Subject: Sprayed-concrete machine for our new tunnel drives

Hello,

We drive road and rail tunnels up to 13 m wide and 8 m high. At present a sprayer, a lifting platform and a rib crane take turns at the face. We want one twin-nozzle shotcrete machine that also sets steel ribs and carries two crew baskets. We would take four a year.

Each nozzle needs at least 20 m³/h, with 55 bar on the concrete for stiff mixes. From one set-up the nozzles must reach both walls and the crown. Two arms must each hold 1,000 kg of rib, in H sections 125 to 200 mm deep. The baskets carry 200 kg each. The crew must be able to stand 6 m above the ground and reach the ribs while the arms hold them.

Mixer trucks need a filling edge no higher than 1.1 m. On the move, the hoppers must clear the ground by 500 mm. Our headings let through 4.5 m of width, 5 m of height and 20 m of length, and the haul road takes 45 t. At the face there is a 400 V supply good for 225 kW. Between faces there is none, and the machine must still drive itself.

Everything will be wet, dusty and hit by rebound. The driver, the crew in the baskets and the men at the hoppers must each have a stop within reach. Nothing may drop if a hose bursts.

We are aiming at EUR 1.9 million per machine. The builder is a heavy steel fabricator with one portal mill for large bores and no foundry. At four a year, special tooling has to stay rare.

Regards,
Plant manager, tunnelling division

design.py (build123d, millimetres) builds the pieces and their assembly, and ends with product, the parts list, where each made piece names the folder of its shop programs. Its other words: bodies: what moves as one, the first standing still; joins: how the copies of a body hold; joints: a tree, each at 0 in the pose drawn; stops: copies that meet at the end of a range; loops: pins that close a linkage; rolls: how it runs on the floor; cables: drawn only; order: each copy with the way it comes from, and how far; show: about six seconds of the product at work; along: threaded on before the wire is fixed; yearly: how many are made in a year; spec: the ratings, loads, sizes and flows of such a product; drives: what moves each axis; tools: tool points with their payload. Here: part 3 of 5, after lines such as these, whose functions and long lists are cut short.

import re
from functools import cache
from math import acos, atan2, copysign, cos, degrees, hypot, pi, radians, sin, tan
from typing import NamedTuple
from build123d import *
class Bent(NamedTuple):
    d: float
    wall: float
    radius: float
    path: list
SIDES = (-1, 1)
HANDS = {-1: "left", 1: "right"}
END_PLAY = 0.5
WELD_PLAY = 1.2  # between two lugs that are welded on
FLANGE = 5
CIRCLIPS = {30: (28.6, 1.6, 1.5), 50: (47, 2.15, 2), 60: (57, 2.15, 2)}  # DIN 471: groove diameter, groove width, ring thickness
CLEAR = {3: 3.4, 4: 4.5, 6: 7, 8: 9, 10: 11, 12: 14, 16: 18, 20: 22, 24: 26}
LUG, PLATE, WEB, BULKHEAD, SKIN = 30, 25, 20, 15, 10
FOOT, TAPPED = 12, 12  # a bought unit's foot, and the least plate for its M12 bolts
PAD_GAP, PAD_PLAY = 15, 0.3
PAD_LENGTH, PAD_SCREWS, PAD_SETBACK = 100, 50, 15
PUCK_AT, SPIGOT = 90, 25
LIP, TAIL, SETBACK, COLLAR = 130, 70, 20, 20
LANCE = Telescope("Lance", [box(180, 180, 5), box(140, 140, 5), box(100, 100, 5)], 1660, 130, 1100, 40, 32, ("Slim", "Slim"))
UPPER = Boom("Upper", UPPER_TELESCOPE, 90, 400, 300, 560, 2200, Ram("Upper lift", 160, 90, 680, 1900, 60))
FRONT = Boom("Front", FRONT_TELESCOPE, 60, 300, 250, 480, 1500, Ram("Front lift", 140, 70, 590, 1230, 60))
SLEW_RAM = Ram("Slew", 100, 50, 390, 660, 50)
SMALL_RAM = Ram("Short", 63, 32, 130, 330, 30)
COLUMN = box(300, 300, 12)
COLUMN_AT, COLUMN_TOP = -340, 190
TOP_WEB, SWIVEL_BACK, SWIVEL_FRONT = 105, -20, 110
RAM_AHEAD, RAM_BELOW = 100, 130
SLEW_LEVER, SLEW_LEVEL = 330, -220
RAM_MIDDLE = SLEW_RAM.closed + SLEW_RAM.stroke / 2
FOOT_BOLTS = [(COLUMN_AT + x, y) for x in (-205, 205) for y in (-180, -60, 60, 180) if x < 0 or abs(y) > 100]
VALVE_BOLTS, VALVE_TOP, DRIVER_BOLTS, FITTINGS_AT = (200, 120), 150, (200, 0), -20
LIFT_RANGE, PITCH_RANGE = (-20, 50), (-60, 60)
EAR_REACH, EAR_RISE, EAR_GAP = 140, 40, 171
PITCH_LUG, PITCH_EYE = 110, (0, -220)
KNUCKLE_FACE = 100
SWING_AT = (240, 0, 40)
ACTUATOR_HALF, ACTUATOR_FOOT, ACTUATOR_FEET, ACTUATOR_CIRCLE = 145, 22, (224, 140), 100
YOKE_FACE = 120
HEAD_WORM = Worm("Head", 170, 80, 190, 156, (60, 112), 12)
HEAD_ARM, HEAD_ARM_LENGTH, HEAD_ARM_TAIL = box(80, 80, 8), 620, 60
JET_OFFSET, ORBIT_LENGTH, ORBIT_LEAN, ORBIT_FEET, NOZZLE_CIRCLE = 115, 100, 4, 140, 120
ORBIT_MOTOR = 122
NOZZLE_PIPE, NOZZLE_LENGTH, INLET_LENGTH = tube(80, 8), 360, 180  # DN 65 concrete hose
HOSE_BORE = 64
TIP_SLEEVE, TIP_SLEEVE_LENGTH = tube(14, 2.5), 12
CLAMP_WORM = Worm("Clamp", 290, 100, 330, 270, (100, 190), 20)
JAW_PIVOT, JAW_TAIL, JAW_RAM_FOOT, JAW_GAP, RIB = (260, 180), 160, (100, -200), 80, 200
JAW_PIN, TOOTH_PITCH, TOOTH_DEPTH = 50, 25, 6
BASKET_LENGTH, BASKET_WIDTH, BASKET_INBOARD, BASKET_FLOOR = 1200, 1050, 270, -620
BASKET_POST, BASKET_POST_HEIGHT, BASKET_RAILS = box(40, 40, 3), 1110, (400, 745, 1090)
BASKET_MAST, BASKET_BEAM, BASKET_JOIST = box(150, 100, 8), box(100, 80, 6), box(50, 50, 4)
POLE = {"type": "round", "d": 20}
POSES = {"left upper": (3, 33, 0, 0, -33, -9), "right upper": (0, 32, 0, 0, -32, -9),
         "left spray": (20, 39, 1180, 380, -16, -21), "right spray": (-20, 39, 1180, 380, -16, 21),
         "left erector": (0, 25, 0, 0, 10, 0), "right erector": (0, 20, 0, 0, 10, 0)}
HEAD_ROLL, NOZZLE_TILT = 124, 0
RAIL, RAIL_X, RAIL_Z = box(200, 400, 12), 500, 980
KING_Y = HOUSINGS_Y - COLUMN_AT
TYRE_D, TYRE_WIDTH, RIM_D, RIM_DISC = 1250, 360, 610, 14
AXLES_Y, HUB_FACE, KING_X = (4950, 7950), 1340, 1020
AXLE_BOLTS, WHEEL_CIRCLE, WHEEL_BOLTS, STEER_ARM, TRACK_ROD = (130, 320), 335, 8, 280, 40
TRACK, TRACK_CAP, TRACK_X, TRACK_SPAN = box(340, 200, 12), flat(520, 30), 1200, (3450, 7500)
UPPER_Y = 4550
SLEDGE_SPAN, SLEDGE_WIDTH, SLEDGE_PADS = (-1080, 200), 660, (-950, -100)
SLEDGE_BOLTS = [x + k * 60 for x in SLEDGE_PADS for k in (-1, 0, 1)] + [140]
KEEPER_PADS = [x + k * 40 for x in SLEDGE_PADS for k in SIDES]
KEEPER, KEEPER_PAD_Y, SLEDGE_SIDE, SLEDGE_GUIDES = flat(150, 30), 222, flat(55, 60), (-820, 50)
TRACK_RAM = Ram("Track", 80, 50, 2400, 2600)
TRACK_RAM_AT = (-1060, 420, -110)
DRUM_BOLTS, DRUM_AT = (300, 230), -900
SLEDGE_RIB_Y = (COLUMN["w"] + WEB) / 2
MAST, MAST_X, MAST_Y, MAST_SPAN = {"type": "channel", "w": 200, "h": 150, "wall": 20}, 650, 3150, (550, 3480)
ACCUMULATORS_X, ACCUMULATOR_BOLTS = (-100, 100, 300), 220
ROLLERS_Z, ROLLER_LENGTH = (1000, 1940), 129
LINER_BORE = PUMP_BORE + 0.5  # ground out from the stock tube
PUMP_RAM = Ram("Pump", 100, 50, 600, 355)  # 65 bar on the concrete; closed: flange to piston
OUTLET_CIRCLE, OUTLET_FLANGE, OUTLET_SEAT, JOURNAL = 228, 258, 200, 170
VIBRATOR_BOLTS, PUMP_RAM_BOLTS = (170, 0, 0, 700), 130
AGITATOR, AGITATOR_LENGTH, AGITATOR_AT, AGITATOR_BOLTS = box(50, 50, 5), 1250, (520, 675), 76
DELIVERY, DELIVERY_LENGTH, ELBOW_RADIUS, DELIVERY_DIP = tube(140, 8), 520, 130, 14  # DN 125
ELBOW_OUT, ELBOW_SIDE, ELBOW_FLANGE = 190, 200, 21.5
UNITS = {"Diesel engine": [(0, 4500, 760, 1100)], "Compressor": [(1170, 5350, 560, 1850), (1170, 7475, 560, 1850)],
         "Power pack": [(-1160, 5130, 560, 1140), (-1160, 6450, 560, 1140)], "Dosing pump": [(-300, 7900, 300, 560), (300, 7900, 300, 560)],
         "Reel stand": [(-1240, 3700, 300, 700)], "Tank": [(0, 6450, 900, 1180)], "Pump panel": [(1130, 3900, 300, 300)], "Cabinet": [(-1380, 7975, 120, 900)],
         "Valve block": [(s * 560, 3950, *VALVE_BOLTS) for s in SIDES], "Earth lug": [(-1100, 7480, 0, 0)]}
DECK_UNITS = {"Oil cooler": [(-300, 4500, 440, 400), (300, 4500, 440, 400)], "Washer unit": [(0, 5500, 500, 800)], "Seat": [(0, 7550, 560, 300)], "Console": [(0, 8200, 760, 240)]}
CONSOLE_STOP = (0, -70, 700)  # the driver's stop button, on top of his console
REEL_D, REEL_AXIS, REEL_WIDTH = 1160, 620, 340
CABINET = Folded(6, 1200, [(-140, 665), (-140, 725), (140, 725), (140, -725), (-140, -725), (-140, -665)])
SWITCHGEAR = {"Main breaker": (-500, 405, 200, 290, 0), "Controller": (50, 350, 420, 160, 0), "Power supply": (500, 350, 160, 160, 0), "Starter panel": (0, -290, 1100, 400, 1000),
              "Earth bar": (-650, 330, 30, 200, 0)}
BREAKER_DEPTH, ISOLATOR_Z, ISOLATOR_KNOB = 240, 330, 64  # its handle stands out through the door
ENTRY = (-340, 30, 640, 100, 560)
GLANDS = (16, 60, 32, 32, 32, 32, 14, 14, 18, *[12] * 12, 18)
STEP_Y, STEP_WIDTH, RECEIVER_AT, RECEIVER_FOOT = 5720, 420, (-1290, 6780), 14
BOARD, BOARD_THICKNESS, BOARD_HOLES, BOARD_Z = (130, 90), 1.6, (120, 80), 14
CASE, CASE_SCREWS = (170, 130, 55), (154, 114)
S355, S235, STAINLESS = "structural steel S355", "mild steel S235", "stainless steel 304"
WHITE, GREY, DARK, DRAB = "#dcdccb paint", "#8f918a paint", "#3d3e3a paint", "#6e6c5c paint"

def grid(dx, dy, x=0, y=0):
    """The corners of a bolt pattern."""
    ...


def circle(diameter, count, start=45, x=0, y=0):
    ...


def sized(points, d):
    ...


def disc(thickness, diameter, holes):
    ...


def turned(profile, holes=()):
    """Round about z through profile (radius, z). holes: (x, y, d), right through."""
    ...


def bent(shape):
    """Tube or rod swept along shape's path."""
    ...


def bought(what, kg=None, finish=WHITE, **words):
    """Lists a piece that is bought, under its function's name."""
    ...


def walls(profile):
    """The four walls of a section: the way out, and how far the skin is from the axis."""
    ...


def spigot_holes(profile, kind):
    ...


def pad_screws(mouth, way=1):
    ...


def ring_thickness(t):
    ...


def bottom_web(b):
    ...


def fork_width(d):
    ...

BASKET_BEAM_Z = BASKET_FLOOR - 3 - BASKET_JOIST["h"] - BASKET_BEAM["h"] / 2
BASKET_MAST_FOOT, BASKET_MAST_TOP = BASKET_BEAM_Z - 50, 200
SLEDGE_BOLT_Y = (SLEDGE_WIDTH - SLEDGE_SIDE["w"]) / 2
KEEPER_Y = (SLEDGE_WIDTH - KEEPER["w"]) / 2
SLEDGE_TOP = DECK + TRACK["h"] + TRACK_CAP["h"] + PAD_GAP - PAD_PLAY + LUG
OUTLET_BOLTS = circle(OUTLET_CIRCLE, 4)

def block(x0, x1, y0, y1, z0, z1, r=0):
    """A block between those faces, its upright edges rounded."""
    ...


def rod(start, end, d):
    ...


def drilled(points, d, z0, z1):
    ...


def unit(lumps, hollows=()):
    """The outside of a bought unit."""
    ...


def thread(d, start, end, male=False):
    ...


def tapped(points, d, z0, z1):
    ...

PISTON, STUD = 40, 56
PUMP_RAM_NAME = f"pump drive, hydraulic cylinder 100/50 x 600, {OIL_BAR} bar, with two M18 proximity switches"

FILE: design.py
@bought(PUMP_RAM_NAME, 20, "chrome", threads=[thread(24, (0, 0, 0), (0, 0, -40), True)])
def make_pump_ram():
    top = PUMP_RAM.closed + 50 + PISTON + PUMP_RAM.stroke
    return unit([rod((0, 0, -40), (0, 0, 0), 24), rod((0, 0, 0), (0, 0, top), PUMP_RAM.rod), rod((0, 0, top - PISTON), (0, 0, top), PUMP_RAM.bore - 0.3)])


@bought("concrete piston DN 180, polyurethane cup on a steel core", 9, "#b5651d plastic", threads=[thread(24, (0, 0, 0), (0, 0, -45))])
def make_piston_cup():
    r = LINER_BORE / 2 - 0.15
    return turned([(12, 0), (r, 0), (r, -15), (r - 4, -30), (r - 4, -60), (r, -75), (r, -90), (0, -90), (0, -45), (12, -45)])


# ---------------------------------------------------------------- bought: rotary drives

ACTUATOR = "helical hydraulic rotary actuator 10 kN m, with its bearings, holding valve and absolute encoder"
HEAD_DRIVE = "slew drive, worm gearbox 40:1 with orbital hydraulic motor, taper rollers and absolute encoder, 1.5 kN m"
CLAMP_DRIVE = "slew drive, worm gearbox 60:1 with orbital hydraulic motor, ball race and absolute encoder, 10 kN m"
ORBIT_DRIVE = "nozzle orbit drive DN 65, orbital hydraulic motor with eccentric and encoder, 100 N m"


@bought(ACTUATOR, 48, GREY)
def make_swing_actuator():
    back, half = KNUCKLE_FACE + PLATE - SWING_AT[0], ACTUATOR_HALF - 30.2
    lumps = [rod((0, 0, -half), (0, 0, half), 170), block(back, back + 22, -140, 140, -95, 95), block(back, 0, -60, 60, -95, 95), block(60, 100, -35, 35, -50, 50, 5)]
    return unit(lumps, [rod((0, 0, -half), (0, 0, half), 100.3), *(rod((back, y, z), (back + 22, y, z), CLEAR[20]) for y, z in grid(*ACTUATOR_FEET))])


@bought(ACTUATOR, 22, "steel", threads=[t for s in SIDES for t in tapped(circle(ACTUATOR_CIRCLE, 4), 20, s * ACTUATOR_HALF, s * (ACTUATOR_HALF - 27))])
def make_swing_output():
    top = ACTUATOR_HALF
    spool = turned([(0, -top), (78, -top), (78, 30 - top), (50, 30 - top), (50, top - 30), (78, top - 30), (78, top), (0, top)])
    return unit([spool], [h for s in SIDES for h in drilled(circle(ACTUATOR_CIRCLE, 4), 20, s * top, s * (top - 27))])


def worm_case(w):
    y, z = w.flange / 2 + 40, w.height / 2 - 5
    lumps = [block(-w.flange / 2, w.flange / 2, -w.flange / 2, w.flange / 2, 0, w.thread + 3, 15), rod((0, 0, 0), (0, 0, w.height - 8), w.d), block(-50, 50, 0, y, 8, 2 * z - 8),
             rod((-70, y, z), (90, y, z), 2 * z - 8), rod((90, y, z), (190, y, z), 2 * z - 2), rod((-110, y, z), (-70, y, z), 40)]
    hollows = [rod((0, 0, 40), (0, 0, w.height), w.d - 19.7), rod((0, 0, 0), (0, 0, 40), 64)]
    return unit(lumps, hollows + drilled(grid(w.feet, w.feet), CLEAR[w.thread], 0, 30))


def worm_output(w):
    return unit([rod((0, 0, 40.1), (0, 0, w.height), w.d - 20)], [rod((0, 0, 40), (0, 0, w.height), 64), *drilled(grid(*w.output), w.thread, w.height - 28, w.height)])


@bought(HEAD_DRIVE, 17, DRAB)
def make_head_drive():
    return worm_case(HEAD_WORM)


@bought(HEAD_DRIVE, 4, "steel", threads=tapped(grid(*HEAD_WORM.output), 12, HEAD_WORM.height, HEAD_WORM.height - 28))
def make_head_output():
    return worm_output(HEAD_WORM)


@bought(CLAMP_DRIVE, 48, DRAB)
def make_clamp_drive():
    return worm_case(CLAMP_WORM)


@bought(CLAMP_DRIVE, 20, "steel", threads=tapped(grid(*CLAMP_WORM.output), 20, CLAMP_WORM.height, CLAMP_WORM.height - 28))
def make_clamp_output():
    return worm_output(CLAMP_WORM)


ORBIT_FACE = Pos(0, 0, ORBIT_LENGTH) * Rot(ORBIT_LEAN, 0, 0)
ORBIT_HOLES = [[(ORBIT_FACE * Pos(x, y, z)).position for z in (0, -18)] for x, y in circle(NOZZLE_CIRCLE, 4)]


@bought(ORBIT_DRIVE, 9, DRAB)
def make_orbit_drive():
    lumps = [block(-85, 85, -85, 85, 0, 15, 15), rod((0, 0, 0), (0, 0, 64), 150), rod((0, ORBIT_MOTOR, -60), (0, ORBIT_MOTOR, 60), 56), block(-25, 25, 0, ORBIT_MOTOR, 15, 55)]
    return unit(lumps, [rod((0, 0, 0), (0, 0, 20), HOSE_BORE), rod((0, 0, 20), (0, 0, 64), 100.3), *drilled(grid(ORBIT_FEET, ORBIT_FEET), CLEAR[12], 0, 15)])


@bought(ORBIT_DRIVE, 4, DARK, threads=[thread(12, *ends) for ends in ORBIT_HOLES])
def make_orbit_hub():
    lumps = [rod((0, 0, 20.1), (0, 0, ORBIT_LENGTH - 10), 100), ORBIT_FACE * rod((0, 0, -24), (0, 0, 0), 150)]
    return unit(lumps, [rod((0, 0, 0), (0, 0, ORBIT_LENGTH + 10), HOSE_BORE), *(rod(*ends, 12) for ends in ORBIT_HOLES)])


AGITATOR_MOTOR = "orbital hydraulic motor 400 cm3, 800 N m, square shaft, with speed encoder"


@bought(AGITATOR_MOTOR, 5.5)
def make_agitator_motor():
    lumps = [block(-55, 55, -55, 55, 0, FOOT, 15), rod((0, 0, 0), (0, 0, 150), 76), block(-24, 24, -55, 55, 80, 140, 6)]
    return unit(lumps, [rod((0, 0, 0), (0, 0, 80), 50.3), *drilled(grid(AGITATOR_BOLTS, AGITATOR_BOLTS), CLEAR[12], 0, FOOT)])


@bought(AGITATOR_MOTOR, 3, "steel")
def make_agitator_motor_shaft():
    half = AGITATOR["w"] / 2 - AGITATOR["wall"] - 0.2
    return unit([rod((0, 0, -64.5), (0, 0, 79.8), 50), block(-half, half, -half, half, -125, -64.5, 8)])


# ---------------------------------------------------------------- bought: running gear

FRONT_AXLE = "steering planetary drive axle 25 t, with hydraulic motor, steering cylinder, multidisc brakes and encoders"
REAR_AXLE = "rigid planetary drive axle 25 t, with hydraulic motor, multidisc brakes and encoders"
AXLE_Z = TYRE_D / 2
AXLE_SEAT = RAIL_Z - RAIL["h"] / 2 - LUG - AXLE_Z
AXLE_HOLES = [p for s in SIDES for p in grid(*AXLE_BOLTS, s * RAIL_X)]
HUB_LENGTH = 130


def axle(half, lumps, hollows=()):
    """The beam, with its differential, motor and seats."""
    seats = [block(s * RAIL_X - 100, s * RAIL_X + 100, -200, 200, AXLE_SEAT - LUG, AXLE_SEAT, 15) for s in SIDES]
    bowl = [rod((-160, 0, 0), (160, 0, 0), 380), rod((0, 0, 0), (0, 520, 0), 220)]
    return unit([block(-half, half, -95, 95, -95, AXLE_SEAT - LUG), *seats, *bowl, *lumps], [*drilled(AXLE_HOLES, CLEAR[24], 0, AXLE_SEAT), *hollows])


@bought(REAR_AXLE, 780, DARK)
def make_rear_axle():
    shoulder = HUB_FACE - HUB_LENGTH - 0.2
    return axle(KING_X, [rod((-shoulder, 0, 0), (shoulder, 0, 0), 180), rod((-HUB_FACE, 0, 0), (HUB_FACE, 0, 0), 140)])


@bought(FRONT_AXLE, 760, DARK)
def make_front_axle():
    yokes = [block(*sorted((s * (KING_X - 200), s * (KING_X + 50))), -70, 70, -160, 160, 20) for s in SIDES]
    mouths = [block(*sorted((s * (KING_X - 110), s * (KING_X + 60))), -100, 100, -100.2, 100.2) for s in SIDES]
    return axle(KING_X - 190, yokes, mouths + drilled(grid(2 * KING_X, 0), 60.3, -160, 160))


@bought(FRONT_AXLE, 70, DARK)
def make_steering_knuckle():
    reach = HUB_FACE - KING_X
    lumps = [rod((0, 0, -100), (0, 0, 100), 130), rod((0, 0, -158), (0, 0, 158), 60), rod((20, 0, 0), (reach - HUB_LENGTH - 0.2, 0, 0), 180), rod((20, 0, 0), (reach, 0, 0), 140),
             block(-35, 35, -STEER_ARM - 35, 0, -LUG / 2, LUG / 2, 25)]
    return unit(lumps, drilled([(0, -STEER_ARM)], 30, -LUG, LUG))


def hub():
    drum = turned([(70.15, -HUB_LENGTH), (205, -HUB_LENGTH), (205, 0), (135, 0), (135, 110), (115, 130), (0, 130), (0, 0.2), (70.15, 0.2)])
    return unit([drum], drilled(circle(WHEEL_CIRCLE, WHEEL_BOLTS), 20, -35, 0))


@bought(REAR_AXLE, 110, DARK, threads=tapped(circle(WHEEL_CIRCLE, WHEEL_BOLTS), 20, 0, -35))
def make_rear_hub():
    return hub()


@bought(FRONT_AXLE, 110, DARK, threads=tapped(circle(WHEEL_CIRCLE, WHEEL_BOLTS), 20, 0, -35))
def make_front_hub():
    return hub()


WHEEL = "wheel with solid tyre 12.00-24"


@bought(WHEEL, 85, GREY)
def make_wheel_rim():
    r, half = RIM_D / 2, TYRE_WIDTH / 2 - 20
    return turned([(135.5, 0), (r - 12, 0), (r - 12, -half), (r, -half), (r, half), (r - 12, half), (r - 12, RIM_DISC), (135.5, RIM_DISC)], sized(circle(WHEEL_CIRCLE, WHEEL_BOLTS), CLEAR[20]))


@bought(WHEEL, 300, "#45453f plastic", material="rubber NR")
def make_tyre():
    r, half = TYRE_D / 2, TYRE_WIDTH / 2
    with BuildPart() as part:
        with BuildSketch(Plane.XZ) as section:
            Polygon((RIM_D / 2, 20 - half), (r - 140, -half), (r, 10 - half), (r, half - 10), (r - 140, half), (RIM_D / 2, half - 20), align=None)
            fillet([v for v in section.vertices() if v.X > r - 1], 50)
        revolve(axis=Axis.Z)
        for s in SIDES:
            with Locations((0, 0, s * half)), PolarLocations(r, 18, start_angle=5 * s):
                Box(60, 60, 2 * half - 70, mode=Mode.SUBTRACT)
    return part.part


@bought("mast roller 160 x 50 with needle bearing", 15, "steel")
def make_mast_roller():
    r = MAST["w"] / 2 - MAST["wall"] - 0.3
    return turned([(25, 0), (45, 0), (45, 30), (r, 30), (r, ROLLER_LENGTH), (25, ROLLER_LENGTH)])


# ---------------------------------------------------------------- bought: supply units

def footed(dx, dy, lumps, hollows=(), bolt=12, foot=FOOT):
    """A unit on a base plate with bolt holes dx and dy apart."""
    x, y = dx / 2 + 1.5 * bolt, dy / 2 + 1.5 * bolt
    return unit([block(-x, x, -y, y, 0, foot, bolt), *lumps], [*hollows, *drilled(grid(dx, dy), CLEAR[bolt], 0, foot)])


def standing(name, lumps, hollows=()):
    return footed(*{**UNITS, **DECK_UNITS}[name][0][2:], lumps, hollows)


@bought("diesel power unit 125 kW with radiator, fuel tank, 24 V battery and travel pump", 1100, DARK)
def make_diesel_engine():
    lumps = [block(-260, 260, -330, 380, 0, 600, 40), block(-170, 170, -310, 360, 600, 780, 50), block(-340, 340, -520, -400, 0, 860, 15), rod((0, -400, 480), (0, -330, 480), 440),
             rod((0, 380, 300), (0, 560, 300), 420), rod((0, 560, 300), (0, 800, 300), 220), rod((290, -250, 690), (290, 330, 690), 260), rod((-280, -100, 660), (-280, 300, 660), 240)]
    return standing("Diesel engine", lumps, [block(-290, 290, -520, -510, z, z + 40) for z in range(100, 800, 80)])


@bought("screw compressor 400 V 55 kW, 10 m3/min at 7 bar", 1800, GREY)
def make_compressor():
    louvres = [block(325, 335, y - 330, y + 330, z, z + 35) for y in (-430, 430) for z in range(600, 1000, 80)]
    return standing("Compressor", [block(-335, 335, -890, 890, FOOT, 1130, 30)], louvres)


@bought("hydraulic power pack 400 V 52 kW, 210 bar, with piston pumps, filters and 400 l of oil", 1500, DRAB)
def make_power_pack():
    lumps = [block(-300, 300, -520, 520, FOOT, 520, 25), rod((0, -40, 725), (0, 500, 725), 420), rod((0, -420, 725), (0, -40, 725), 240), block(-170, 170, 20, 420, 520, 600),
             block(-290, -190, 130, 330, 640, 820, 10), *drilled(grid(420, 0, 0, -420), 110, 520, 850)]
    return standing("Power pack", lumps)


@bought("accelerator dosing hose pump 400 V 2.2 kW, 600 l/h", 110, GREY)
def make_dosing_pump():
    return standing("Dosing pump", [rod((0, -230, 240), (0, -100, 240), 400), block(-100, 100, -220, 0, 0, 300, 15), rod((0, 0, 220), (0, 250, 220), 180)])


@bought("pump control panel IP65, 24 V", 60)
def make_pump_panel():
    return standing("Pump panel", [block(-125, 125, -230, 230, 0, 840, 15)])


@bought("oil cooler with fan 24 V 300 W", 70)
def make_oil_cooler():
    return standing("Oil cooler", [block(-260, 260, -150, 150, 0, 680, 20)], [rod((0, 130, 350), (0, 150, 350), 440), *(block(-200, 200, -150, -142, z, z + 20) for z in range(120, 320, 50))])


@bought("washer with water hose reel, 19 mm x 30 m, 400 V 4 kW", 140)
def make_washer_unit():
    flanges = [rod((x, 150, 300), (x + 15, 150, 300), 500) for x in (-190, 175)]
    return standing("Washer unit", [block(-200, 200, -360, -130, 0, 380, 30), rod((-190, 150, 300), (190, 150, 300), 380), block(-205, 205, 100, 200, 0, 330), *flanges])


@bought("driver's seat on a suspension base", 35, DARK)
def make_seat():
    return standing("Seat", [block(-180, 180, -140, 140, 0, 340, 30), block(-240, 240, -220, 260, 340, 440, 60), block(-240, 240, -260, -170, 400, 720, 40)])


@bought("driving console with joysticks, dead-man switch and radio receiver, 24 V", 45, threads=tapped(grid(100, 0, *CONSOLE_STOP[:2]), 8, CONSOLE_STOP[2], CONSOLE_STOP[2] - 20))
def make_console():
    holes = drilled(grid(100, 0, *CONSOLE_STOP[:2]), 8, CONSOLE_STOP[2] - 20, CONSOLE_STOP[2])
    return standing("Console", [block(-330, 330, -130, 130, 0, 700, 25), *drilled(grid(400, 0), 35, 700, 840)], holes)


REEL = "cable reel with hydraulic motor, encoder and slip rings, 100 m of 4 x 185 mm2"
DRUM = "spring hose drum, six hoses, 3 m"


@bought(REEL, 110)
def make_reel_stand():
    half = REEL_WIDTH / 2 + 20
    legs = [block(*sorted((s * half, s * (half + 30))), -70, 70, 0, REEL_AXIS + 70) for s in SIDES]
    lumps = [*legs, block(-half, half, -70, 70, 0, 25), rod((half + 30, 0, REEL_AXIS), (half + 180, 0, REEL_AXIS), 200)]
    return standing("Reel stand", lumps, [rod((-half - 25, 0, REEL_AXIS), (half + 25, 0, REEL_AXIS), 80.3)])


@bought(REEL, 900, GREY)
def make_reel_drum():
    half = REEL_WIDTH / 2
    with BuildPart() as part:
        Cylinder(40, REEL_WIDTH + 89.6)
        Cylinder(0.36 * REEL_D, REEL_WIDTH - 10)
        with Locations((0, 0, -half), (0, 0, half)):
            Torus(REEL_D / 2 - 16, 16)
            with PolarLocations(REEL_D / 4 + 10, 8, start_angle=20):
                Box(REEL_D / 2 - 50, 30, 16)
    return part.part


@bought(DRUM, 70, GREY)
def make_hose_drum():
    discs = [rod((0, y, 240), (0, y + 8, 240), 440) for y in range(-124, 120, 48)]
    return footed(*DRUM_BOLTS, [rod((0, -120, 240), (0, 120, 240), 400), block(-50, 50, -145, 145, 0, 290), *discs])


@bought("proportional valve block, nine sections and relief valve, 24 V solenoids with hand overrides", 26, GREY)
def make_valve_block():
    return footed(*VALVE_BOLTS, [block(-80, 80, -60, 60, 0, VALVE_TOP, 4), *(rod((x, -100, z), (x, 100, z), 32) for x in (-45, 0, 45) for z in (40, 80, 120))])


@bought("bladder accumulator 6 l, 330 bar, with dump valve", 22)
def make_accumulator():
    shell = Solid.make_cylinder(80, 330, Plane((0, 0, 150)))
    return footed(0, ACCUMULATOR_BOLTS, [shell.fillet(60, shell.edges().filter_by(GeomType.CIRCLE)), block(-45, 45, -60, 60, 0, 90, 8), rod((0, 0, 90), (0, 0, 520), 36)])


@bought("air receiver 60 l, 11 bar", 45)
def make_air_receiver():
    shell = Solid.make_cylinder(190, 620, Plane((0, 0, 80)))
    return footed(340, 340, [shell.fillet(120, shell.edges().filter_by(GeomType.CIRCLE)), rod((0, 0, 0), (0, 0, 120), 200)], foot=RECEIVER_FOOT)


@bought("grate vibrator 24 V 150 W", 6, GREY)
def make_vibrator():
    return footed(*VIBRATOR_BOLTS[:2], [rod((0, -100, 60), (0, 100, 60), 100)])


@bought("cast wear elbow DN 125, 90 degrees, with outlet flange and its O-ring", 15)
def make_outlet_elbow():
    """The flange lies on z = 0; the bend turns toward +x."""
    bend = bent(Bent(DELIVERY["d"], DELIVERY["wall"], ELBOW_RADIUS, [(0, 0, 0), (0, 0, ELBOW_OUT), (ELBOW_SIDE, 0, ELBOW_OUT)]))
    flange = Pos(0, 0, ELBOW_FLANGE / 2) * disc(ELBOW_FLANGE, OUTLET_FLANGE, [(0, 0, DELIVERY["d"] - DELIVERY["wall"]), *sized(OUTLET_BOLTS, CLEAR[16])])
    return unit([bend, flange])


@bought("pipe coupling DN 125, snap clamp with gasket", 5, GREY)
def make_pipe_coupling():
    # The collars on the pipes' ends, which its groove grips, are left out
    return unit([rod((-35, 0, 0), (35, 0, 0), 172), block(-15, 15, -40, 40, 70, 105)], [rod((-35, 0, 0), (35, 0, 0), DELIVERY["d"])])


@bought("tank filler with breather, stainless", 1, "stainless steel", material=STAINLESS)
def make_tank_breather():
    return footed(130, 0, [rod((0, 0, 0), (0, 0, 70), 100)], bolt=8, foot=12)


# ---------------------------------------------------------------- bought: electrics

@bought("LED floodlight 24 V 100 W, IP67", 4, "#ffffff plastic", material="aluminium")
def make_floodlight():
    return footed(100, 0, [block(-25, 25, -12, 12, 0, 70), block(-115, 115, -95, -15, 50, 210, 12), block(-25, 25, -20, 12, 60, 140)], [block(-98, 98, -95, -90, 65, 195)], 8, 12)


@bought("warning beacon 24 V 10 W", 1, "#e8dcc0 plastic", material="aluminium")
def make_beacon():
    return footed(100, 0, [rod((0, 0, 0), (0, 0, 60), 60), turned([(0, 60), (65, 60), (60, 150), (35, 175), (0, 175)])], bolt=8, foot=12)


@bought("emergency stop button in its box, two channels, 24 V", 0.4, "#c0392b plastic", material="aluminium")
def make_stop_button():
    return footed(100, 0, [block(-34, 34, -34, 34, 0, 55, 6), rod((0, 0, 55), (0, 0, 70), 22), rod((0, 0, 70), (0, 0, 84), 40)], bolt=8, foot=12)


def switchgear(gear, depth, hollows=()):
    _, _, width, height, screws = gear
    return footed(screws, height + 24, [block(-width / 2, width / 2, -height / 2, height / 2, 0, depth, 5)], hollows, bolt=6, foot=6)


def gland(k):
    """How far grommet k lies from the middle of the cable entry."""
    return sum(d + 8 for d in GLANDS[:k]) + GLANDS[k] / 2 - 280


@bought("cable entry frame with split grommets that grip the cables", 3, DARK, material="aluminium")
def make_cable_entry():
    return switchgear(ENTRY, 25, [rod((gland(k), 0, 0), (gland(k), 0, 25), d) for k, d in enumerate(GLANDS)])


@bought("earth bar with terminals", 1, "copper", material="copper")
def make_earth_bar():
    return switchgear(SWITCHGEAR["Earth bar"], 20)


@bought("cable lug 95 mm2, hole 13", 0.1, "copper", material="copper")
def make_earth_lug():
    return unit([block(-14, 14, -14, 30, 0, 8, 6), rod((0, 24, 11), (0, 60, 11), 20)], drilled([(0, 0)], 13, 0, 8))


@bought("isolator with earth-leakage breaker and phase monitor, 400 V 400 A, on stand-offs, with lockable door handle", 14, DARK)
def make_main_breaker():
    gear, door = SWITCHGEAR["Main breaker"], 2 * CABINET.path[2][0]
    level = gear[1] - ISOLATOR_Z
    handle = [rod((0, level, BREAKER_DEPTH), (0, level, door + 10), ISOLATOR_KNOB), block(-28, 28, level - 9, level + 9, door + 10, door + 35, 6)]
    return unit([switchgear(gear, BREAKER_DEPTH), *handle])


@bought("programmable controller with safety relay and CAN master, 24 V", 3, DARK)
def make_controller():
    return switchgear(SWITCHGEAR["Controller"], 90)


@bought("power supply 400 V to 24 V 80 A, fused", 5, GREY)
def make_power_supply():
    return switchgear(SWITCHGEAR["Power supply"], 130)


@bought("soft starters with contactors, fuses and power meter, 400 V, 2 x 55 kW, 2 x 52 kW, 3 x 4 kW", 70, GREY)
def make_starter_panel():
    return switchgear(SWITCHGEAR["Starter panel"], 190)


@bought("die-cast case IP67 170 x 130 x 55 with vent and cable glands", 0.8, GREY, material="aluminium",
        threads=tapped(grid(*BOARD_HOLES), 3, BOARD_Z, BOARD_Z - 8) + tapped(grid(*CASE_SCREWS), 4, CASE[2], CASE[2] - 12))
def make_driver_case():
    x, y, z = CASE[0] / 2, CASE[1] / 2, CASE[2]
    room = block(4 - x, x - 4, 4 - y, y - 4, 4, z, 4).cut(*drilled(grid(*BOARD_HOLES), 7, 0, BOARD_Z), *drilled(grid(*CASE_SCREWS), 12, 0, z))
    glands = [rod((k, -y, 35), (k, 5 - y, 35), 16) for k in (-40, 0, 40)]
    return footed(*DRIVER_BOLTS, [block(-x, x, -y, y, 0, z, 8)], [room, *glands, *drilled(grid(*BOARD_HOLES), 3, BOARD_Z - 8, BOARD_Z), *drilled(grid(*CASE_SCREWS), 4, z - 12, z)])


@bought("lid with gasket for case 170 x 130", 0.25, GREY, material="aluminium")
def make_driver_lid():
    return unit([block(-CASE[0] / 2, CASE[0] / 2, -CASE[1] / 2, CASE[1] / 2, 0, 4, 8)], drilled(grid(*CASE_SCREWS), CLEAR[4], 0, 4))


# ---------------------------------------------------------------- putting it together

PLACES, BODIES, JOINS, JOINTS, STOPS, LOOPS, DRIVES, TOOLS, CABLES, WHEELS = {}, {"frame": []}, [], [], [], [], [], [], [], []
X, Y, Z = Vector(1, 0, 0), Vector(0, 1, 0), Vector(0, 0, 1)
HERE = Location()
SIDE, CROSS = Location(Plane.XZ), Location(Plane.YZ)  # a plate stood up along x, and across it


def aim(origin, x, z):
    return Location(Plane(origin, x_dir=x, z_dir=z))


def triple(vector, digits=4):
    return [round(v, digits) + 0.0 for v in vector]


class Bench:
    """A sub-assembly: pieces of one body, placed in its frame, in the order in which they go on."""

    def __init__(self, body, frame=HERE, steps=None):
        self.body, self.frame, self.steps = body, frame, [] if steps is None else steps

    def then(self, body=None, at=HERE):
        """The same sub-assembly, going on with another body or in another frame."""
        return Bench(body or self.body, self.frame * at, self.steps)

    def aside(self, body=None, at=HERE):
        """A sub-assembly that is built apart."""
        return Bench(body or self.body, self.frame * at)

    def point(self, *p):
        return (self.frame * Pos(Vector(*p))).position

    def way(self, v):
        return Axis((0, 0, 0), v).located(self.frame).direction

    def place(self, piece, at=HERE):
        PLACES.setdefault(piece, []).append(self.frame * at)
        name = f"{piece}-{len(PLACES[piece])}"
        BODIES.setdefault(self.body, []).append(name)
        return name

    def step(self, names, way, travel, *further):
        """further: more moves on the way out, in the machine's frame."""
        way = self.way(way).normalized()
        self.steps.append({"put": names, "path": [triple(way * travel), *map(triple, further)]} if further else {"put": names, "from": triple(way, 7), "travel": travel})

    def put(self, piece, at, way, travel=400, **joins):
        """One copy, coming from way; joins: weld, press or clamp, to a copy or a list of them."""
        name = self.place(piece, at)
        self.step([name], way, travel)
        for kind, others in joins.items():
            JOINS.extend([name, other, kind] for other in ([others] if isinstance(others, str) else others))
        return name

    def bolts(self, size, face, points, kind="Bolt", singly=False, further=()):
        """Bolts whose heads bear on face, at points in it."""
        names = [self.place(f"{kind} {size}", face * Pos(x, y)) for x, y in points]
        for batch in [[name] for name in names] if singly else [names]:
            self.then(at=face).step(batch, Z, int(size.partition("x")[2]) + 3, *further)
        return names

    def fix(self, piece, at, points, way=Z, travel=400, size="M12x25", foot=FOOT, further=()):
        """A unit that is bolted down by its foot."""
        name = self.put(piece, at, way, travel)
        self.bolts(size, at * Pos(0, 0, foot), points, further=further)
        return name

    def take(self, other, name, way, travel):
        self.steps.append({"group": name, "steps": other.steps})
        self.step([f"@{name}"], way, travel)

    def pin(self, piece, at, d, grip):
        """A pin along at's z, its grip centred there, and its circlip or cap."""
        seat = self.then(at=at * Pos(0, 0, -grip / 2))
        name = seat.put(piece, HERE, -Z, grip + 15)
        if d in CIRCLIPS:
            seat.put(f"Circlip {d}", Pos(0, 0, grip + END_PLAY + 0.05), Z, 15)
        else:
            seat.fix("Pin cap", Pos(0, 0, grip + END_PLAY + SKIN / 2), [(0, 0)], travel=30, size="M16x30", foot=SKIN / 2)
        return name


def hinge(name, on, moves, axis, span=None, now=0, at=(0, 0, 0), **words):
    """A hinge at a point of the moving bench; span is the whole range, in which it now stands at now."""
    ends = {"range": [round(v - now, 3) for v in span]} if span else {}
    JOINTS.append({"name": name, "type": "hinge", "on": on.body, "moves": moves.body, "at": triple(moves.point(at)), "axis": list(moves.way(axis)), **ends, **words})


def slide(name, on, moves, axis, stroke, now, pair, at=(0, 0, 0)):
    """A slide whose ends are those of the cylinder pair."""
    ends = [round(-now, 3), round(stroke - now, 3)]
    JOINTS.append({"name": name, "type": "slide", "on": on.body, "moves": moves.body, "at": triple(moves.point(at)), "axis": list(moves.way(axis)), "range": ends})
    STOPS.extend({"joint": name, "at": end, "between": pair} for end in ends)


def drive(joint, pair, rated, speed, brake=True):
    """Relief valves open a fifth over the working pressure; holding valves, worms or discs are the brakes."""
    DRIVES.append({"joint": joint, "by": pair, "rated": round(rated, -2), "peak": round(1.2 * rated, -1), "speed": speed, "brake": brake})


def stud_ram(fixed, moving, ram, at, out):
    """Places both halves of a cylinder whose barrel's shoulder is at at, in fixed's frame."""
    return [fixed.place(f"{ram.name} barrel", at), fixed.then(moving.body).place(f"{ram.name} ram", at * Pos(ram.closed + out, 0, 0))]


def nut(bench, point, way):
    bench.put("Lock nut", Location(Plane(point, z_dir=way)), way, STUD)


def lever_ram(joint, ram, fixed, foot, moving, head, axis, free, span, now, speed, then=None):
    """A hinge at moving's origin, worked by a pinned cylinder from foot on fixed to head on moving.
    The cylinder comes in from the side free, or else end on, and then() fits the lever after it."""
    hinge(joint, fixed, moving, axis, span, now)
    a, b, normal, pivot = fixed.point(foot), moving.point(head), moving.way(axis), moving.frame.position
    length = (b - a).length
    shell = Bench(f"{joint} barrel", aim(a, b - a, normal), fixed.steps)
    piston = shell.then(f"{joint} ram", Pos(length, 0, 0))
    pair = [shell.place(f"{ram.name} barrel"), piston.place(f"{ram.name} ram")]
    shell.step(pair, X if then else Y * copysign(1, shell.way(Y).dot(moving.way(free))), 500 if then else 180)
    if then:
        then()
    for end in (shell, piston):
        end.pin(f"Fork pin {ram.pin}", Rot(180, 0, 0), ram.pin, fork_width(ram.pin))
    turned_heads = [pivot + (b - pivot).rotate(Axis((0, 0, 0), normal), angle - now) for angle in range(span[0], span[1] + 1)]
    swings = [degrees(atan2((b - a).cross(p - a).dot(normal), (b - a).dot(p - a))) for p in turned_heads]
    hinge(f"{joint} foot", fixed, shell, Z, (min(swings) - 0.5, max(swings) + 0.5))
    slide(f"{joint} stroke", shell, piston, X, ram.stroke, length - ram.closed, pair, (-length / 2, 0, 0))
    del STOPS[-2:]
    LOOPS.append({"between": [piston.body, moving.body], "at": triple(b), "axis": list(normal)})
    least_lever = min(abs((pivot - a).cross((p - a).normalized()).dot(normal)) for p in turned_heads)
    drive(joint, pair, (ram.pull() if "slew" in joint or "swing" in joint else ram.push()) * least_lever / 1000, speed)
    return shell


def tail_pads(bench, profile, kind, section):
    """Their spigots are pressed in; once nested, the next section shuts them in."""
    for point, inward, _, _ in spigot_holes(profile, kind):
        bench.put(f"{kind} tail pad", aim(point, X, inward), -inward, 30, press=section)


def nest(bench, inner, profile, kind, mouth):
    """The inner section slides in with the mouth pads laid on it; then these are screwed through the wall."""
    for out, skin in walls(profile):
        at = aim(X * (mouth - PAD_LENGTH - PAD_SETBACK) + out * (skin - profile["wall"] - (PAD_GAP - PAD_PLAY) / 2), X, out)
        Bench(bench.body, bench.frame, inner.steps).put(f"{kind} mouth pad", at, out, 100)
    bench.take(inner, inner.body, X, mouth + 200)
    for out, skin in walls(profile):
        bench.bolts({5: "M8x16", 10: "M8x20", 20: "M8x30"}[profile["wall"]], aim(out * skin, X, out), [(x, 0) for x in pad_screws(mouth)])


STAGES = {}

def telescope(name, t, outer, outer_tube, side, first, second, dress_tip, speed):
    """Finishes the outer section and nests the other two in it; the outside cylinder lies toward side. Gives the middle and the inner bench."""
    ring, across = ring_thickness(t), aim((0, 0, 0), Y * side, X)
    middle = outer.aside(f"{name} middle", Pos(TAIL + first, 0, 0))
    inner = middle.aside(f"{name} inner", Pos(SETBACK + second, 0, 0))
    inner_tube = inner.put(f"{t.name} inner section", HERE, Z)
    tip = inner.then(at=Pos(t.inner(), 0, 0))
    tip_thickness = dress_tip(tip, inner_tube)
    tail_pads(inner, t.sections[2], t.pads[1], inner_tube)
    inside = stud_ram(middle, inner, t.inside_ram(), HERE, second)
    inner.step(inside, -X, t.inner() + 100)
    nut(tip, X * tip_thickness, X)

    middle_tube = middle.put(f"{t.name} middle section", HERE, Z)
    middle.put(f"{t.name} tail plate", Pos(-ring / 2, 0, 0) * CROSS, -X, weld=middle_tube)
    middle.put(f"{t.name} middle collar", Pos(t.middle() - ring / 2, 0, 0) * across, X, weld=middle_tube)
    tail_pads(middle, t.sections[1], t.pads[0], middle_tube)
    nest(middle, inner, t.sections[1], t.pads[1], t.middle())
    nut(middle, -X * ring, -X)

    shoulder = t.length + LIP - ring - t.outside_ram().closed
    outer.put(f"{t.name} outer collar", Pos(t.length - ring / 2, 0, 0) * across, X, weld=outer_tube)
    outer.put(f"{t.name} stage lug", Pos(shoulder - ring / 2, side * t.sections[0]["w"] / 2, 0) * across, Y * side, weld=outer_tube)
    outside = stud_ram(outer, middle, t.outside_ram(), Pos(shoulder, side * t.ram_offset(), 0), first)
    outer.step(outside, X, t.outside_ram().closed + 100)
    nut(outer, (shoulder - ring, side * t.ram_offset(), 0), -X)
    nest(outer, middle, t.sections[0], t.pads[0], t.length)
    nut(middle, (t.middle(), side * t.ram_offset(), 0), X)
    # Both stages share one valve section; each is listed as a drive of its own
    for joint, on, moves, out, pair in ((f"{name} first stage", outer, middle, first, outside), (f"{name} second stage", middle, inner, second, inside)):
        slide(joint, on, moves, X, t.stroke, out, pair, (PUCK_AT, 0, 0))
        drive(joint, pair, t.inside_ram().push(), speed)
    STAGES[name] = (t, outer.then(at=Pos(shoulder, side * t.ram_offset(), 0)), middle, side)
    return middle, tip


def pedestal(bench, b, foot, side):
    """Column, lugs and anchor on a foot; the slew cylinder lies toward side. Gives the column."""
    post = bench.put(f"{b.name} column", aim((COLUMN_AT, 0, b.foot()), Z, -X), Z, weld=foot)
    lower = bottom_web(b) - LUG - FLANGE
    gusset = bench.put("King gusset", Pos(COLUMN_AT + COLUMN["h"] / 2, 0, b.foot()) * SIDE, X, weld=[post, foot])
    bench.put(f"{b.name} king lug", Pos(0, 0, lower), X, weld=[post, gusset])
    bench.put(f"{b.name} king lug", Pos(0, 0, TOP_WEB + LUG + FLANGE + WELD_PLAY), X, weld=post)
    bench.put("Slew anchor", aim((0, 0, SLEW_LEVEL), X, Z * side), Y * side, weld=post)
    bench.put("Column cap", Pos(COLUMN_AT, 0, COLUMN_TOP + SKIN / 2), Z, weld=post)
    return post


def fittings(bench):
    """The boom's valve block, and the board that drives it."""
    bench.fix("Valve block", aim((COLUMN_AT, COLUMN["w"] / 2, FITTINGS_AT), X, Y), grid(*VALVE_BOLTS), Y)
    case = bench.then(at=aim((COLUMN_AT, -COLUMN["w"] / 2, FITTINGS_AT), -X, -Y))
    case.fix("Driver case", HERE, grid(*DRIVER_BOLTS))
    case.put("Valve driver board", Pos(0, 0, BOARD_Z), Z)
    case.bolts("M3x8", Pos(0, 0, BOARD_Z + BOARD_THICKNESS), grid(*BOARD_HOLES), "Screw")
    case.put("Driver lid", Pos(0, 0, CASE[2]), Z)
    case.bolts("M4x12", Pos(0, 0, CASE[2] + 4), grid(*CASE_SCREWS), "Screw")
    return case


def swivel(name, base, b, side, slew):
    bench = base.aside(f"{name} swivel", Rot(0, 0, slew))
    wall = bench.put(f"{b.name} swivel wall", Pos(SWIVEL_FRONT - WEB / 2, 0, 0) * CROSS, Z)
    levels = ((-1, bottom_web(b)), (1, TOP_WEB))
    webs = [bench.put(f"{b.name} swivel web", aim((0, 0, z), X, Z * s), Z * s, weld=wall) for s, z in levels]
    bench.put(f"{b.name} lift foot", SIDE, X, weld=[wall, *webs])
    cheeks = {s: bench.put(f"{b.name} swivel cheek", Pos(0, s * (b.gap() + PLATE) / 2, 0) * SIDE, Y * s, weld=[wall, *webs]) for s in SIDES}
    bench.put(f"{b.name} slew lever", aim((0, 0, SLEW_LEVEL), X, Z * side), Y * side, weld=cheeks[side])
    for (s, z), web in zip(levels, webs):
        bench.put(f"{b.name} bush", aim((0, 0, z + s * LUG / 2), X, -Z * s), Z * s, 60, press=web)
    base.take(bench, bench.body, X, 600)
    top, bottom = TOP_WEB + 1.5 * LUG + FLANGE + WELD_PLAY, bottom_web(b) - 1.5 * LUG - FLANGE
    base.pin(f"{b.name} king pin", aim((0, 0, (top + bottom) / 2), X, -Z), b.pin, top - bottom)
    return bench


def knuckle(name, tip, pitch):
    """On its pin between the ears, with a face for the swing actuator."""
    bench = tip.aside(f"{name} knuckle", Rot(0, -pitch, 0))
    face = bench.put("Knuckle face", Pos(KNUCKLE_FACE + PLATE / 2, 0, 0) * CROSS, Z)
    bench.put("Knuckle lever", SIDE, -X, weld=face)
    out = (EAR_GAP - WELD_PLAY) / 2 - FLANGE
    cheeks = [bench.put("Knuckle cheek", Pos(0, s * (out - LUG / 2), 0) * SIDE, -X, weld=face) for s in SIDES]
    for s, cheek in zip(SIDES, cheeks):
        bench.put("Front bush", aim((0, s * out, 0), X, -Y * s), Y * s, 60, press=cheek)
    tip.take(bench, bench.body, X, 400)
    tip.pin("Wrist pin", aim((0, 0, 0), X, Y), FRONT.pin, EAR_GAP + 2 * PLATE)
    return Bench(bench.body, bench.frame, tip.steps)


class Arm(NamedTuple):
    """The benches of one boom, from its pedestal out."""
    base: Bench
    case: Bench
    post: Bench
    outer: Bench
    middle: Bench
    wrist: Bench
    knuckle: Bench
    yoke: Bench
    barrels: list


def boom(name, base, b, slew_side, ram_side, slew_span, swing_span, speeds, tool):
    """A whole boom on its pedestal's bench; tool builds what the yoke carries."""
    slew, lift, first, second, pitch, swing = POSES[name]
    t = b.telescope
    case = fittings(base)
    post = swivel(name, base, b, slew_side, slew)
    post = Bench(post.body, post.frame, base.steps)
    barrels = [lever_ram(f"{name} slew", SLEW_RAM, base, (-RAM_MIDDLE, slew_side * SLEW_LEVER, SLEW_LEVEL), post, (0, slew_side * SLEW_LEVER, SLEW_LEVEL), Z, Y * slew_side,
                         (-slew_span, slew_span), slew, speeds[0])]

    root = post.aside(f"{name} boom", Pos(b.offset, 0, 0) * Rot(0, -lift, 0))
    outer = root.then(at=Pos(b.heel, 0, 0))
    half, belly = t.sections[0]["w"] / 2, -t.sections[0]["h"] / 2
    section = outer.put(f"{t.name} outer section", HERE, Z)
    outer.put(f"{b.name} heel cap", Pos(-SKIN / 2, 0, 0) * CROSS, -X, weld=section)
    saddle = root.put(f"{b.name} lift saddle", Pos(b.lug, 0, belly - WEB / 2), -Z, weld=section)
    root.put("Lift lug", Pos(b.lug, 0, belly) * SIDE, -Z, weld=saddle)
    for s in SIDES:
        cheek = root.put(f"{b.name} heel", aim((0, s * (half + LUG / 2), 0), X, Y * s), Y * s, weld=section)
        root.put(f"{b.name} bush", aim((0, s * (half + LUG), 0), X, -Y * s), Y * s, 60, press=cheek)
    pin_at = Pos(PLATE + EAR_REACH, 0, EAR_RISE - t.sections[2]["h"] / 2)

    def dress_tip(tip, inner_tube):
        end = tip.put(f"{b.name} tip plate", Pos(PLATE / 2, 0, 0) * CROSS, X, weld=inner_tube)
        for s in SIDES:
            tip.put("Wrist ear", pin_at * Pos(0, s * (EAR_GAP + PLATE) / 2, 0) * SIDE, X, weld=end)
        spread = tip.put(f"{b.name} wrist saddle", pin_at * Pos(-RAM_MIDDLE, 0, -EAR_RISE - BULKHEAD / 2), -Z, weld=inner_tube)
        tip.put("Pitch lug", pin_at * Pos(-RAM_MIDDLE, 0, -EAR_RISE) * SIDE, -Z, weld=spread)
        return PLATE

    middle, tip = telescope(name, t, outer, section, ram_side, first, second, dress_tip, speeds[1])
    post.take(root, root.body, X, 800)
    post.pin(f"{b.name} lift pin", aim((b.offset, 0, 0), X, Y), b.pin, b.gap() + 2 * PLATE)
    barrels.append(lever_ram(f"{name} lift", b.ram, post, (b.offset + RAM_AHEAD, 0, -b.drop), root, (b.lug, 0, belly - RAM_BELOW), -Y, -Z, LIFT_RANGE, lift, speeds[0]))

    wrist = Bench(tip.body, tip.frame * pin_at, base.steps)
    link = knuckle(name, wrist, pitch)
    barrels.append(lever_ram(f"{name} pitch", SLEW_RAM, wrist, (-RAM_MIDDLE, 0, -EAR_RISE - PITCH_LUG), link, (PITCH_EYE[0], 0, PITCH_EYE[1]), -Y, -Z, PITCH_RANGE, pitch, speeds[2]))
    yoke = link.aside(f"{name} yoke", Pos(SWING_AT) * Rot(0, 0, swing))
    pair = [link.place("Swing actuator", Pos(SWING_AT)), yoke.place("Swing output")]
    link.step(pair, X, 300)
    link.bolts("M20x45", Pos(KNUCKLE_FACE + PLATE + ACTUATOR_FOOT, 0, SWING_AT[2]) * CROSS, grid(*ACTUATOR_FEET))
    tool(name, yoke)
    yoke_steps, yoke = yoke, Bench(yoke.body, yoke.frame, base.steps)
    yoke.take(yoke_steps, yoke.body, X, 400)
    for s in SIDES:
        yoke.bolts("M20x45", aim(Z * s * (ACTUATOR_HALF + WEB), X, Z * s), circle(ACTUATOR_CIRCLE, 4))
    hinge(f"{name} swing", link, yoke, Z, (-swing_span, swing_span), swing)
    drive(f"{name} swing", pair, 10000, speeds[2])
    return Arm(base, case, post, outer, middle, wrist, link, yoke, barrels)


def yoke_frame(yoke, piece, thickness):
    face = yoke.put(piece, Pos(YOKE_FACE + thickness / 2, 0, 0) * CROSS, Z)
    for s in SIDES:
        yoke.put("Yoke arm", Pos(0, 0, s * (ACTUATOR_HALF + WEB / 2)), -X, weld=face)
    return face


def worm_joint(joint, bench, w, at, span, now, rated, speed):
    """A slew drive bolted on at at. Gives a bench of its own on the output's face."""
    seat = bench.then(at=at)
    output = seat.then(f"{joint} output", Rot(0, 0, now))
    pair = [seat.place(f"{w.name} drive"), output.place(f"{w.name} output")]
    seat.step(pair, Z, 200)
    seat.bolts("M12x30" if w.thread == 12 else "M20x45", Pos(0, 0, w.thread + 3), grid(w.feet, w.feet))
    hinge(joint, seat, output, Z, span, now, (0, 0, w.height / 2))
    drive(joint, pair, rated, speed)
    return output.then(at=Pos(0, 0, w.height))


NOZZLES = {}


def lance(name, yoke):
    """Two-stage lance with the spray head: roll, arm, tilt, orbit, nozzle."""
    s = 1 if "right" in name else -1
    face = yoke_frame(yoke, "Yoke face", BULKHEAD)
    outer = yoke.then(at=Pos(YOKE_FACE + BULKHEAD, 0, 0))
    section = outer.put("Lance outer section", HERE, X, weld=face)

    def dress_tip(tip, inner_tube):
        tip.put("Lance tip plate", Pos(BULKHEAD / 2, 0, 0) * CROSS, X, weld=inner_tube)
        return BULKHEAD

    _, tip = telescope(f"{name} lance", LANCE, outer, section, s, 0, 0, dress_tip, 300)
    roll = worm_joint(f"{name} roll", Bench(tip.body, tip.frame, yoke.steps), HEAD_WORM, aim(X * BULKHEAD, Z, X), (-180, 180), s * HEAD_ROLL, 1500, 30)
    arm = roll.aside()
    root = arm.put("Head disc", Pos(0, 0, BULKHEAD / 2), Z)
    level, reach = BULKHEAD + HEAD_ARM["h"] / 2, HEAD_ARM_LENGTH - HEAD_ARM_TAIL
    stem = arm.put("Head arm", Pos(-HEAD_ARM_TAIL, 0, level), Z, weld=root)
    arm.put("Lance tip plate", Pos(reach + BULKHEAD / 2, 0, level) * CROSS, X, weld=stem)
    roll.take(arm, f"{name} head arm", Z, 300)
    roll.bolts("M12x30", Pos(0, 0, BULKHEAD), grid(*HEAD_WORM.output))

    tilt = worm_joint(f"{name} tilt", roll, HEAD_WORM, aim((reach + BULKHEAD, 0, level), -Z, X), (-120, 120), NOZZLE_TILT, 1500, 30)
    holder = tilt.aside()
    root = holder.put("Head disc", Pos(0, 0, BULKHEAD / 2), Z)
    jet_at = aim((0, 0, BULKHEAD + JET_OFFSET), -Y, -X)
    jet = holder.then(at=jet_at)
    bracket = jet.put("Nozzle bracket", HERE, Y, weld=root)
    inlet = jet.put("Nozzle inlet", aim(-Z * BULKHEAD / 2, -Z, X + Y), -Z, weld=bracket)
    jet.put("Injection ring", Pos(0, 0, -BULKHEAD / 2 - 60), -Z, weld=[bracket, inlet])
    tilt.take(holder, f"{name} nozzle holder", Z, 300)
    tilt.bolts("M12x30", Pos(0, 0, BULKHEAD), grid(*HEAD_WORM.output), singly=True)

    seat = tilt.then(at=jet_at * Pos(0, 0, BULKHEAD / 2))
    orbit = seat.then(f"{name} nozzle")
    pair = [seat.place("Orbit drive"), orbit.place("Orbit hub")]
    seat.step(pair, Z, 300)
    seat.bolts("M12x30", Pos(0, 0, BULKHEAD), grid(ORBIT_FEET, ORBIT_FEET))
    hinge(f"{name} orbit", seat, orbit, Z, at=(0, 0, 40))
    drive(f"{name} orbit", pair, 100, 360, brake=False)
    mouth = orbit.then(at=ORBIT_FACE)
    nozzle = mouth.aside()
    flange = nozzle.put("Nozzle flange", Pos(0, 0, BULKHEAD / 2), Z)
    nozzle.put("Nozzle pipe", aim(Z * BULKHEAD, Z, X), Z, weld=flange)
    mouth.take(nozzle, nozzle.body, Z, 300)
    mouth.bolts("M12x30", Pos(0, 0, BULKHEAD), circle(NOZZLE_CIRCLE, 4))
    end = BULKHEAD + NOZZLE_LENGTH
    cone = mouth.put("Nozzle tip", Pos(0, 0, end - 40), Z)
    for k in SIDES:
        skin = mouth.then(at=aim((k * NOZZLE_PIPE["d"] / 2, 0, end - 20), X * k, Z))
        skin.put("Tip sleeve", HERE, X, 30)
        skin.bolts("M8x20", Pos(TIP_SLEEVE_LENGTH, 0, 0) * CROSS, [(0, 0)])
    TOOLS.append({"on": cone, "at": triple(nozzle.point(0, 0, end + 100)), "payload_kg": 60})  # the full hose and the jet's thrust
    NOZZLES[name] = (roll, jet)


def stop_button(bench, at, host):
    seat = bench.then(at=at)
    seat.put("Button plate", Pos(0, 0, SKIN / 2), Z, 100, weld=host)
    seat.fix("Stop button", Pos(0, 0, SKIN), grid(100, 0), travel=100, size="M8x20", foot=12)


def basket(name, yoke):
    inboard = BASKET_INBOARD * (1 if "right" in name else -1)
    face = yoke_frame(yoke, "Yoke face", BULKHEAD)
    back = YOKE_FACE + BULKHEAD + BASKET_MAST["h"]
    mast = yoke.put("Basket mast", aim((back - BASKET_MAST["h"] / 2, 0, BASKET_MAST_FOOT), Z, X), X, weld=face)
    keel = yoke.put("Basket beam", Pos(back, 0, BASKET_BEAM_Z), X, weld=mast)
    cage = yoke.then(at=Pos(back + BASKET_LENGTH / 2 + 10, inboard, BASKET_FLOOR))
    joists = [cage.put("Basket joist", aim((x, -BASKET_WIDTH / 2, -3 - BASKET_JOIST["h"] / 2), Y, Z), Z, 900, weld=keel) for x in (30 - BASKET_LENGTH / 2, 0, BASKET_LENGTH / 2 - 30)]
    floor = cage.put("Basket floor", Pos(0, 0, -1.5), Z, 900, weld=joists)
    x, y, half = BASKET_LENGTH / 2 - 30, BASKET_WIDTH / 2 - 30, BASKET_POST["w"] / 2
    corners = [Vector(-x, -y), Vector(x, -y), Vector(x, y), Vector(-x, y)]
    posts = [cage.put("Basket post", aim(c, Z, X), Z, weld=floor) for c in corners]
    for k, kind in enumerate(("side", "end") * 2):
        way, ends = (corners[(k + 1) % 4] - corners[k]).normalized(), [posts[k], posts[(k + 1) % 4]]
        cage.put(f"Basket {kind} board", aim(corners[k] + way * half, way, way.cross(Z)), Z, 1000, weld=floor)
        for z in BASKET_RAILS:
            cage.put(f"Basket {kind} rail", aim(corners[k] + way * half + Z * z, way, Z), Z, 700, weld=ends)
    for corner, post in zip(corners, posts):
        if corner.X > 0 or corner.Y * inboard > 0:
            cage.put("Warning pole", aim(corner + X * copysign(half + POLE["d"] / 2, corner.X) + Z * 750, Z, X), Z, weld=post)
    stop_button(yoke, aim((back - BASKET_MAST["h"] / 2, 0, BASKET_MAST_TOP), Y, Z), mast)
    TOOLS.append({"on": floor, "at": triple(cage.point(0, 0, 0)), "payload_kg": 200})


def clamp(name, yoke):
    yoke_frame(yoke, "Clamp yoke face", PLATE)
    roll = worm_joint(f"{name} roll", yoke, CLAMP_WORM, aim(X * (YOKE_FACE + PLATE), Z, X), (-30, 30), 0, 10000, 5)
    hand = roll.aside(at=aim((0, 0, 0), Z, X))
    palm = hand.put("Clamp palm", Pos(WEB / 2, 0, 0) * CROSS, Z)
    foot = (JAW_RAM_FOOT[0], 0, JAW_RAM_FOOT[1])
    hand.put("Short lug", Pos(foot) * SIDE, X, weld=palm)
    cheeks = [hand.put("Fixed jaw", Pos(0, s * (JAW_GAP + WEB) / 2, 0) * SIDE, X, weld=palm) for s in SIDES]
    jaw = hand.then(f"{name} jaw", Pos(JAW_PIVOT[0], 0, JAW_PIVOT[1]))

    def fit_jaw():
        jaw.put("Moving jaw", SIDE, Z)
        pivot = jaw.then(hand.body)
        for s in SIDES:
            pivot.put("Jaw spacer", aim(Y * s * JAW_GAP / 2, X, -Y * s), Z)
        pivot.pin("Jaw pin", aim((0, 0, 0), X, Y), JAW_PIN, JAW_GAP + 2 * WEB)

    lever_ram(f"{name} jaw", SMALL_RAM, hand, foot, jaw, (-JAW_TAIL, 0, 0), -Y, None, (-25, 11), 0, 7, fit_jaw)
    roll.take(hand, f"{name} clamp", Z, 300)
    roll.bolts("M20x45", Pos(0, 0, WEB), grid(*CLAMP_WORM.output))
    TOOLS.append({"on": cheeks[0], "at": triple(hand.point(480, -JAW_GAP / 2, -RIB / 2)), "payload_kg": 1000})


def front_boom(frame, name, x, pad_top, s, *words):
    """A spray boom or an erector arm, bolted on its pad."""
    base = frame.aside(at=Pos(x, KING_Y, pad_top + LUG - FRONT.foot()) * Rot(0, 0, 90))
    pedestal(base, FRONT, base.put("Pedestal foot", Pos(0, 0, FRONT.foot() - LUG / 2), Z), s)
    arm = boom(name, base, FRONT, s, -s, *words)
    frame.take(base, name, Z, 3000)
    Bench("frame", base.frame, frame.steps).bolts("M24x55", Pos(0, 0, FRONT.foot()), FOOT_BOLTS, singly=True)
    return arm


def upper_boom(frame, s):
    """A basket boom on its sledge, pushed on to the track from the front."""
    name = f"{HANDS[s]} upper"
    base = frame.aside(f"{name} sledge", Pos(s * TRACK_X, UPPER_Y, SLEDGE_TOP - UPPER.foot()) * Rot(0, 0, 90))
    top = base.then(at=Pos(0, 0, UPPER.foot()))
    sledge = top.put("Sledge", Pos(0, 0, -LUG / 2), Z)
    x, y, z = TRACK_RAM_AT
    lug = top.put("Sledge lug", aim((x, 0, 0), Y * s, X * s), Y * s, weld=sledge)
    top.put("Track gusset", aim((x + PLATE / 2, s * SLEDGE_WIDTH / 2, -LUG / 2), X, Z * s), Y * s, weld=[sledge, lug])
    post = pedestal(base, UPPER, sledge, -s)
    for k in SIDES:
        top.put("Sledge rib", Pos(0, k * SLEDGE_RIB_Y, 0) * SIDE, Y * k, weld=[sledge, post])
    top.put("Hose drum", Pos(DRUM_AT, 0, 0), -X, 500)
    for k in SIDES:
        top.bolts("M12x25", Pos(DRUM_AT + k * DRUM_BOLTS[0] / 2, 0, FOOT), [(0, side * DRUM_BOLTS[1] / 2) for side in SIDES], further=[Y * k * 150, Z * 220, X * s * 600])
    for spot in SLEDGE_PADS:
        for k in SIDES:
            top.put("Boom tail pad", Pos(spot, k * SLEDGE_RIB_Y, -LUG), -Z, 30, press=sledge)
    for k in SIDES:
        side = top.put("Sledge side", Pos(SLEDGE_SPAN[0], k * SLEDGE_BOLT_Y, -LUG - SLEDGE_SIDE["h"] / 2), X, 1400)
        for spot in SLEDGE_GUIDES:
            top.put("Side tail pad", aim((spot, k * (SLEDGE_WIDTH / 2 - SLEDGE_SIDE["w"]), -LUG - SLEDGE_SIDE["h"] / 2), X, Y * k), -Y * k, 30, press=side)
        keeper = top.put("Sledge keeper", aim((SLEDGE_SPAN[0], k * KEEPER_Y, -LUG - SLEDGE_SIDE["h"] - KEEPER["h"] / 2), X, Z * k), -Z)
        top.bolts("M24x120", HERE, [(spot, k * SLEDGE_BOLT_Y) for spot in SLEDGE_BOLTS])
        for spot in KEEPER_PADS:
            top.put("Slim tail pad", aim((spot, k * KEEPER_PAD_Y, -LUG - SLEDGE_SIDE["h"]), X, -Z), Z, 10, press=keeper)
    frame.take(base, base.body, Y, TRACK_SPAN[1] - TRACK_SPAN[0] + 50)
    base, top = (Bench(b.body, b.frame, frame.steps) for b in (base, top))
    far = x + PLATE / 2 + TRACK_RAM.closed + TRACK_RAM.stroke
    pair = stud_ram(top.then("frame"), top, TRACK_RAM, aim((far, s * y, z), -X, Z), TRACK_RAM.stroke)
    top.step(pair, Y * s, 300)
    nut(top.then("frame"), (far + PLATE, s * y, z), X)
    nut(top, (x - PLATE / 2, s * y, z), -X)
    slide(f"{name} travel", frame, top, X, TRACK_RAM.stroke, 0, pair)
    drive(f"{name} travel", pair, TRACK_RAM.pull(), 150)
    return boom(name, base, UPPER, -s, s, 35, 45, (3, 150, 5), basket)


# ---------------------------------------------------------------- hoppers, pumps and their carriage

def across(y, x=0, z=0):
    """A plate that faces the rear, with its middle at y."""
    return Pos(x, y, z) * SIDE
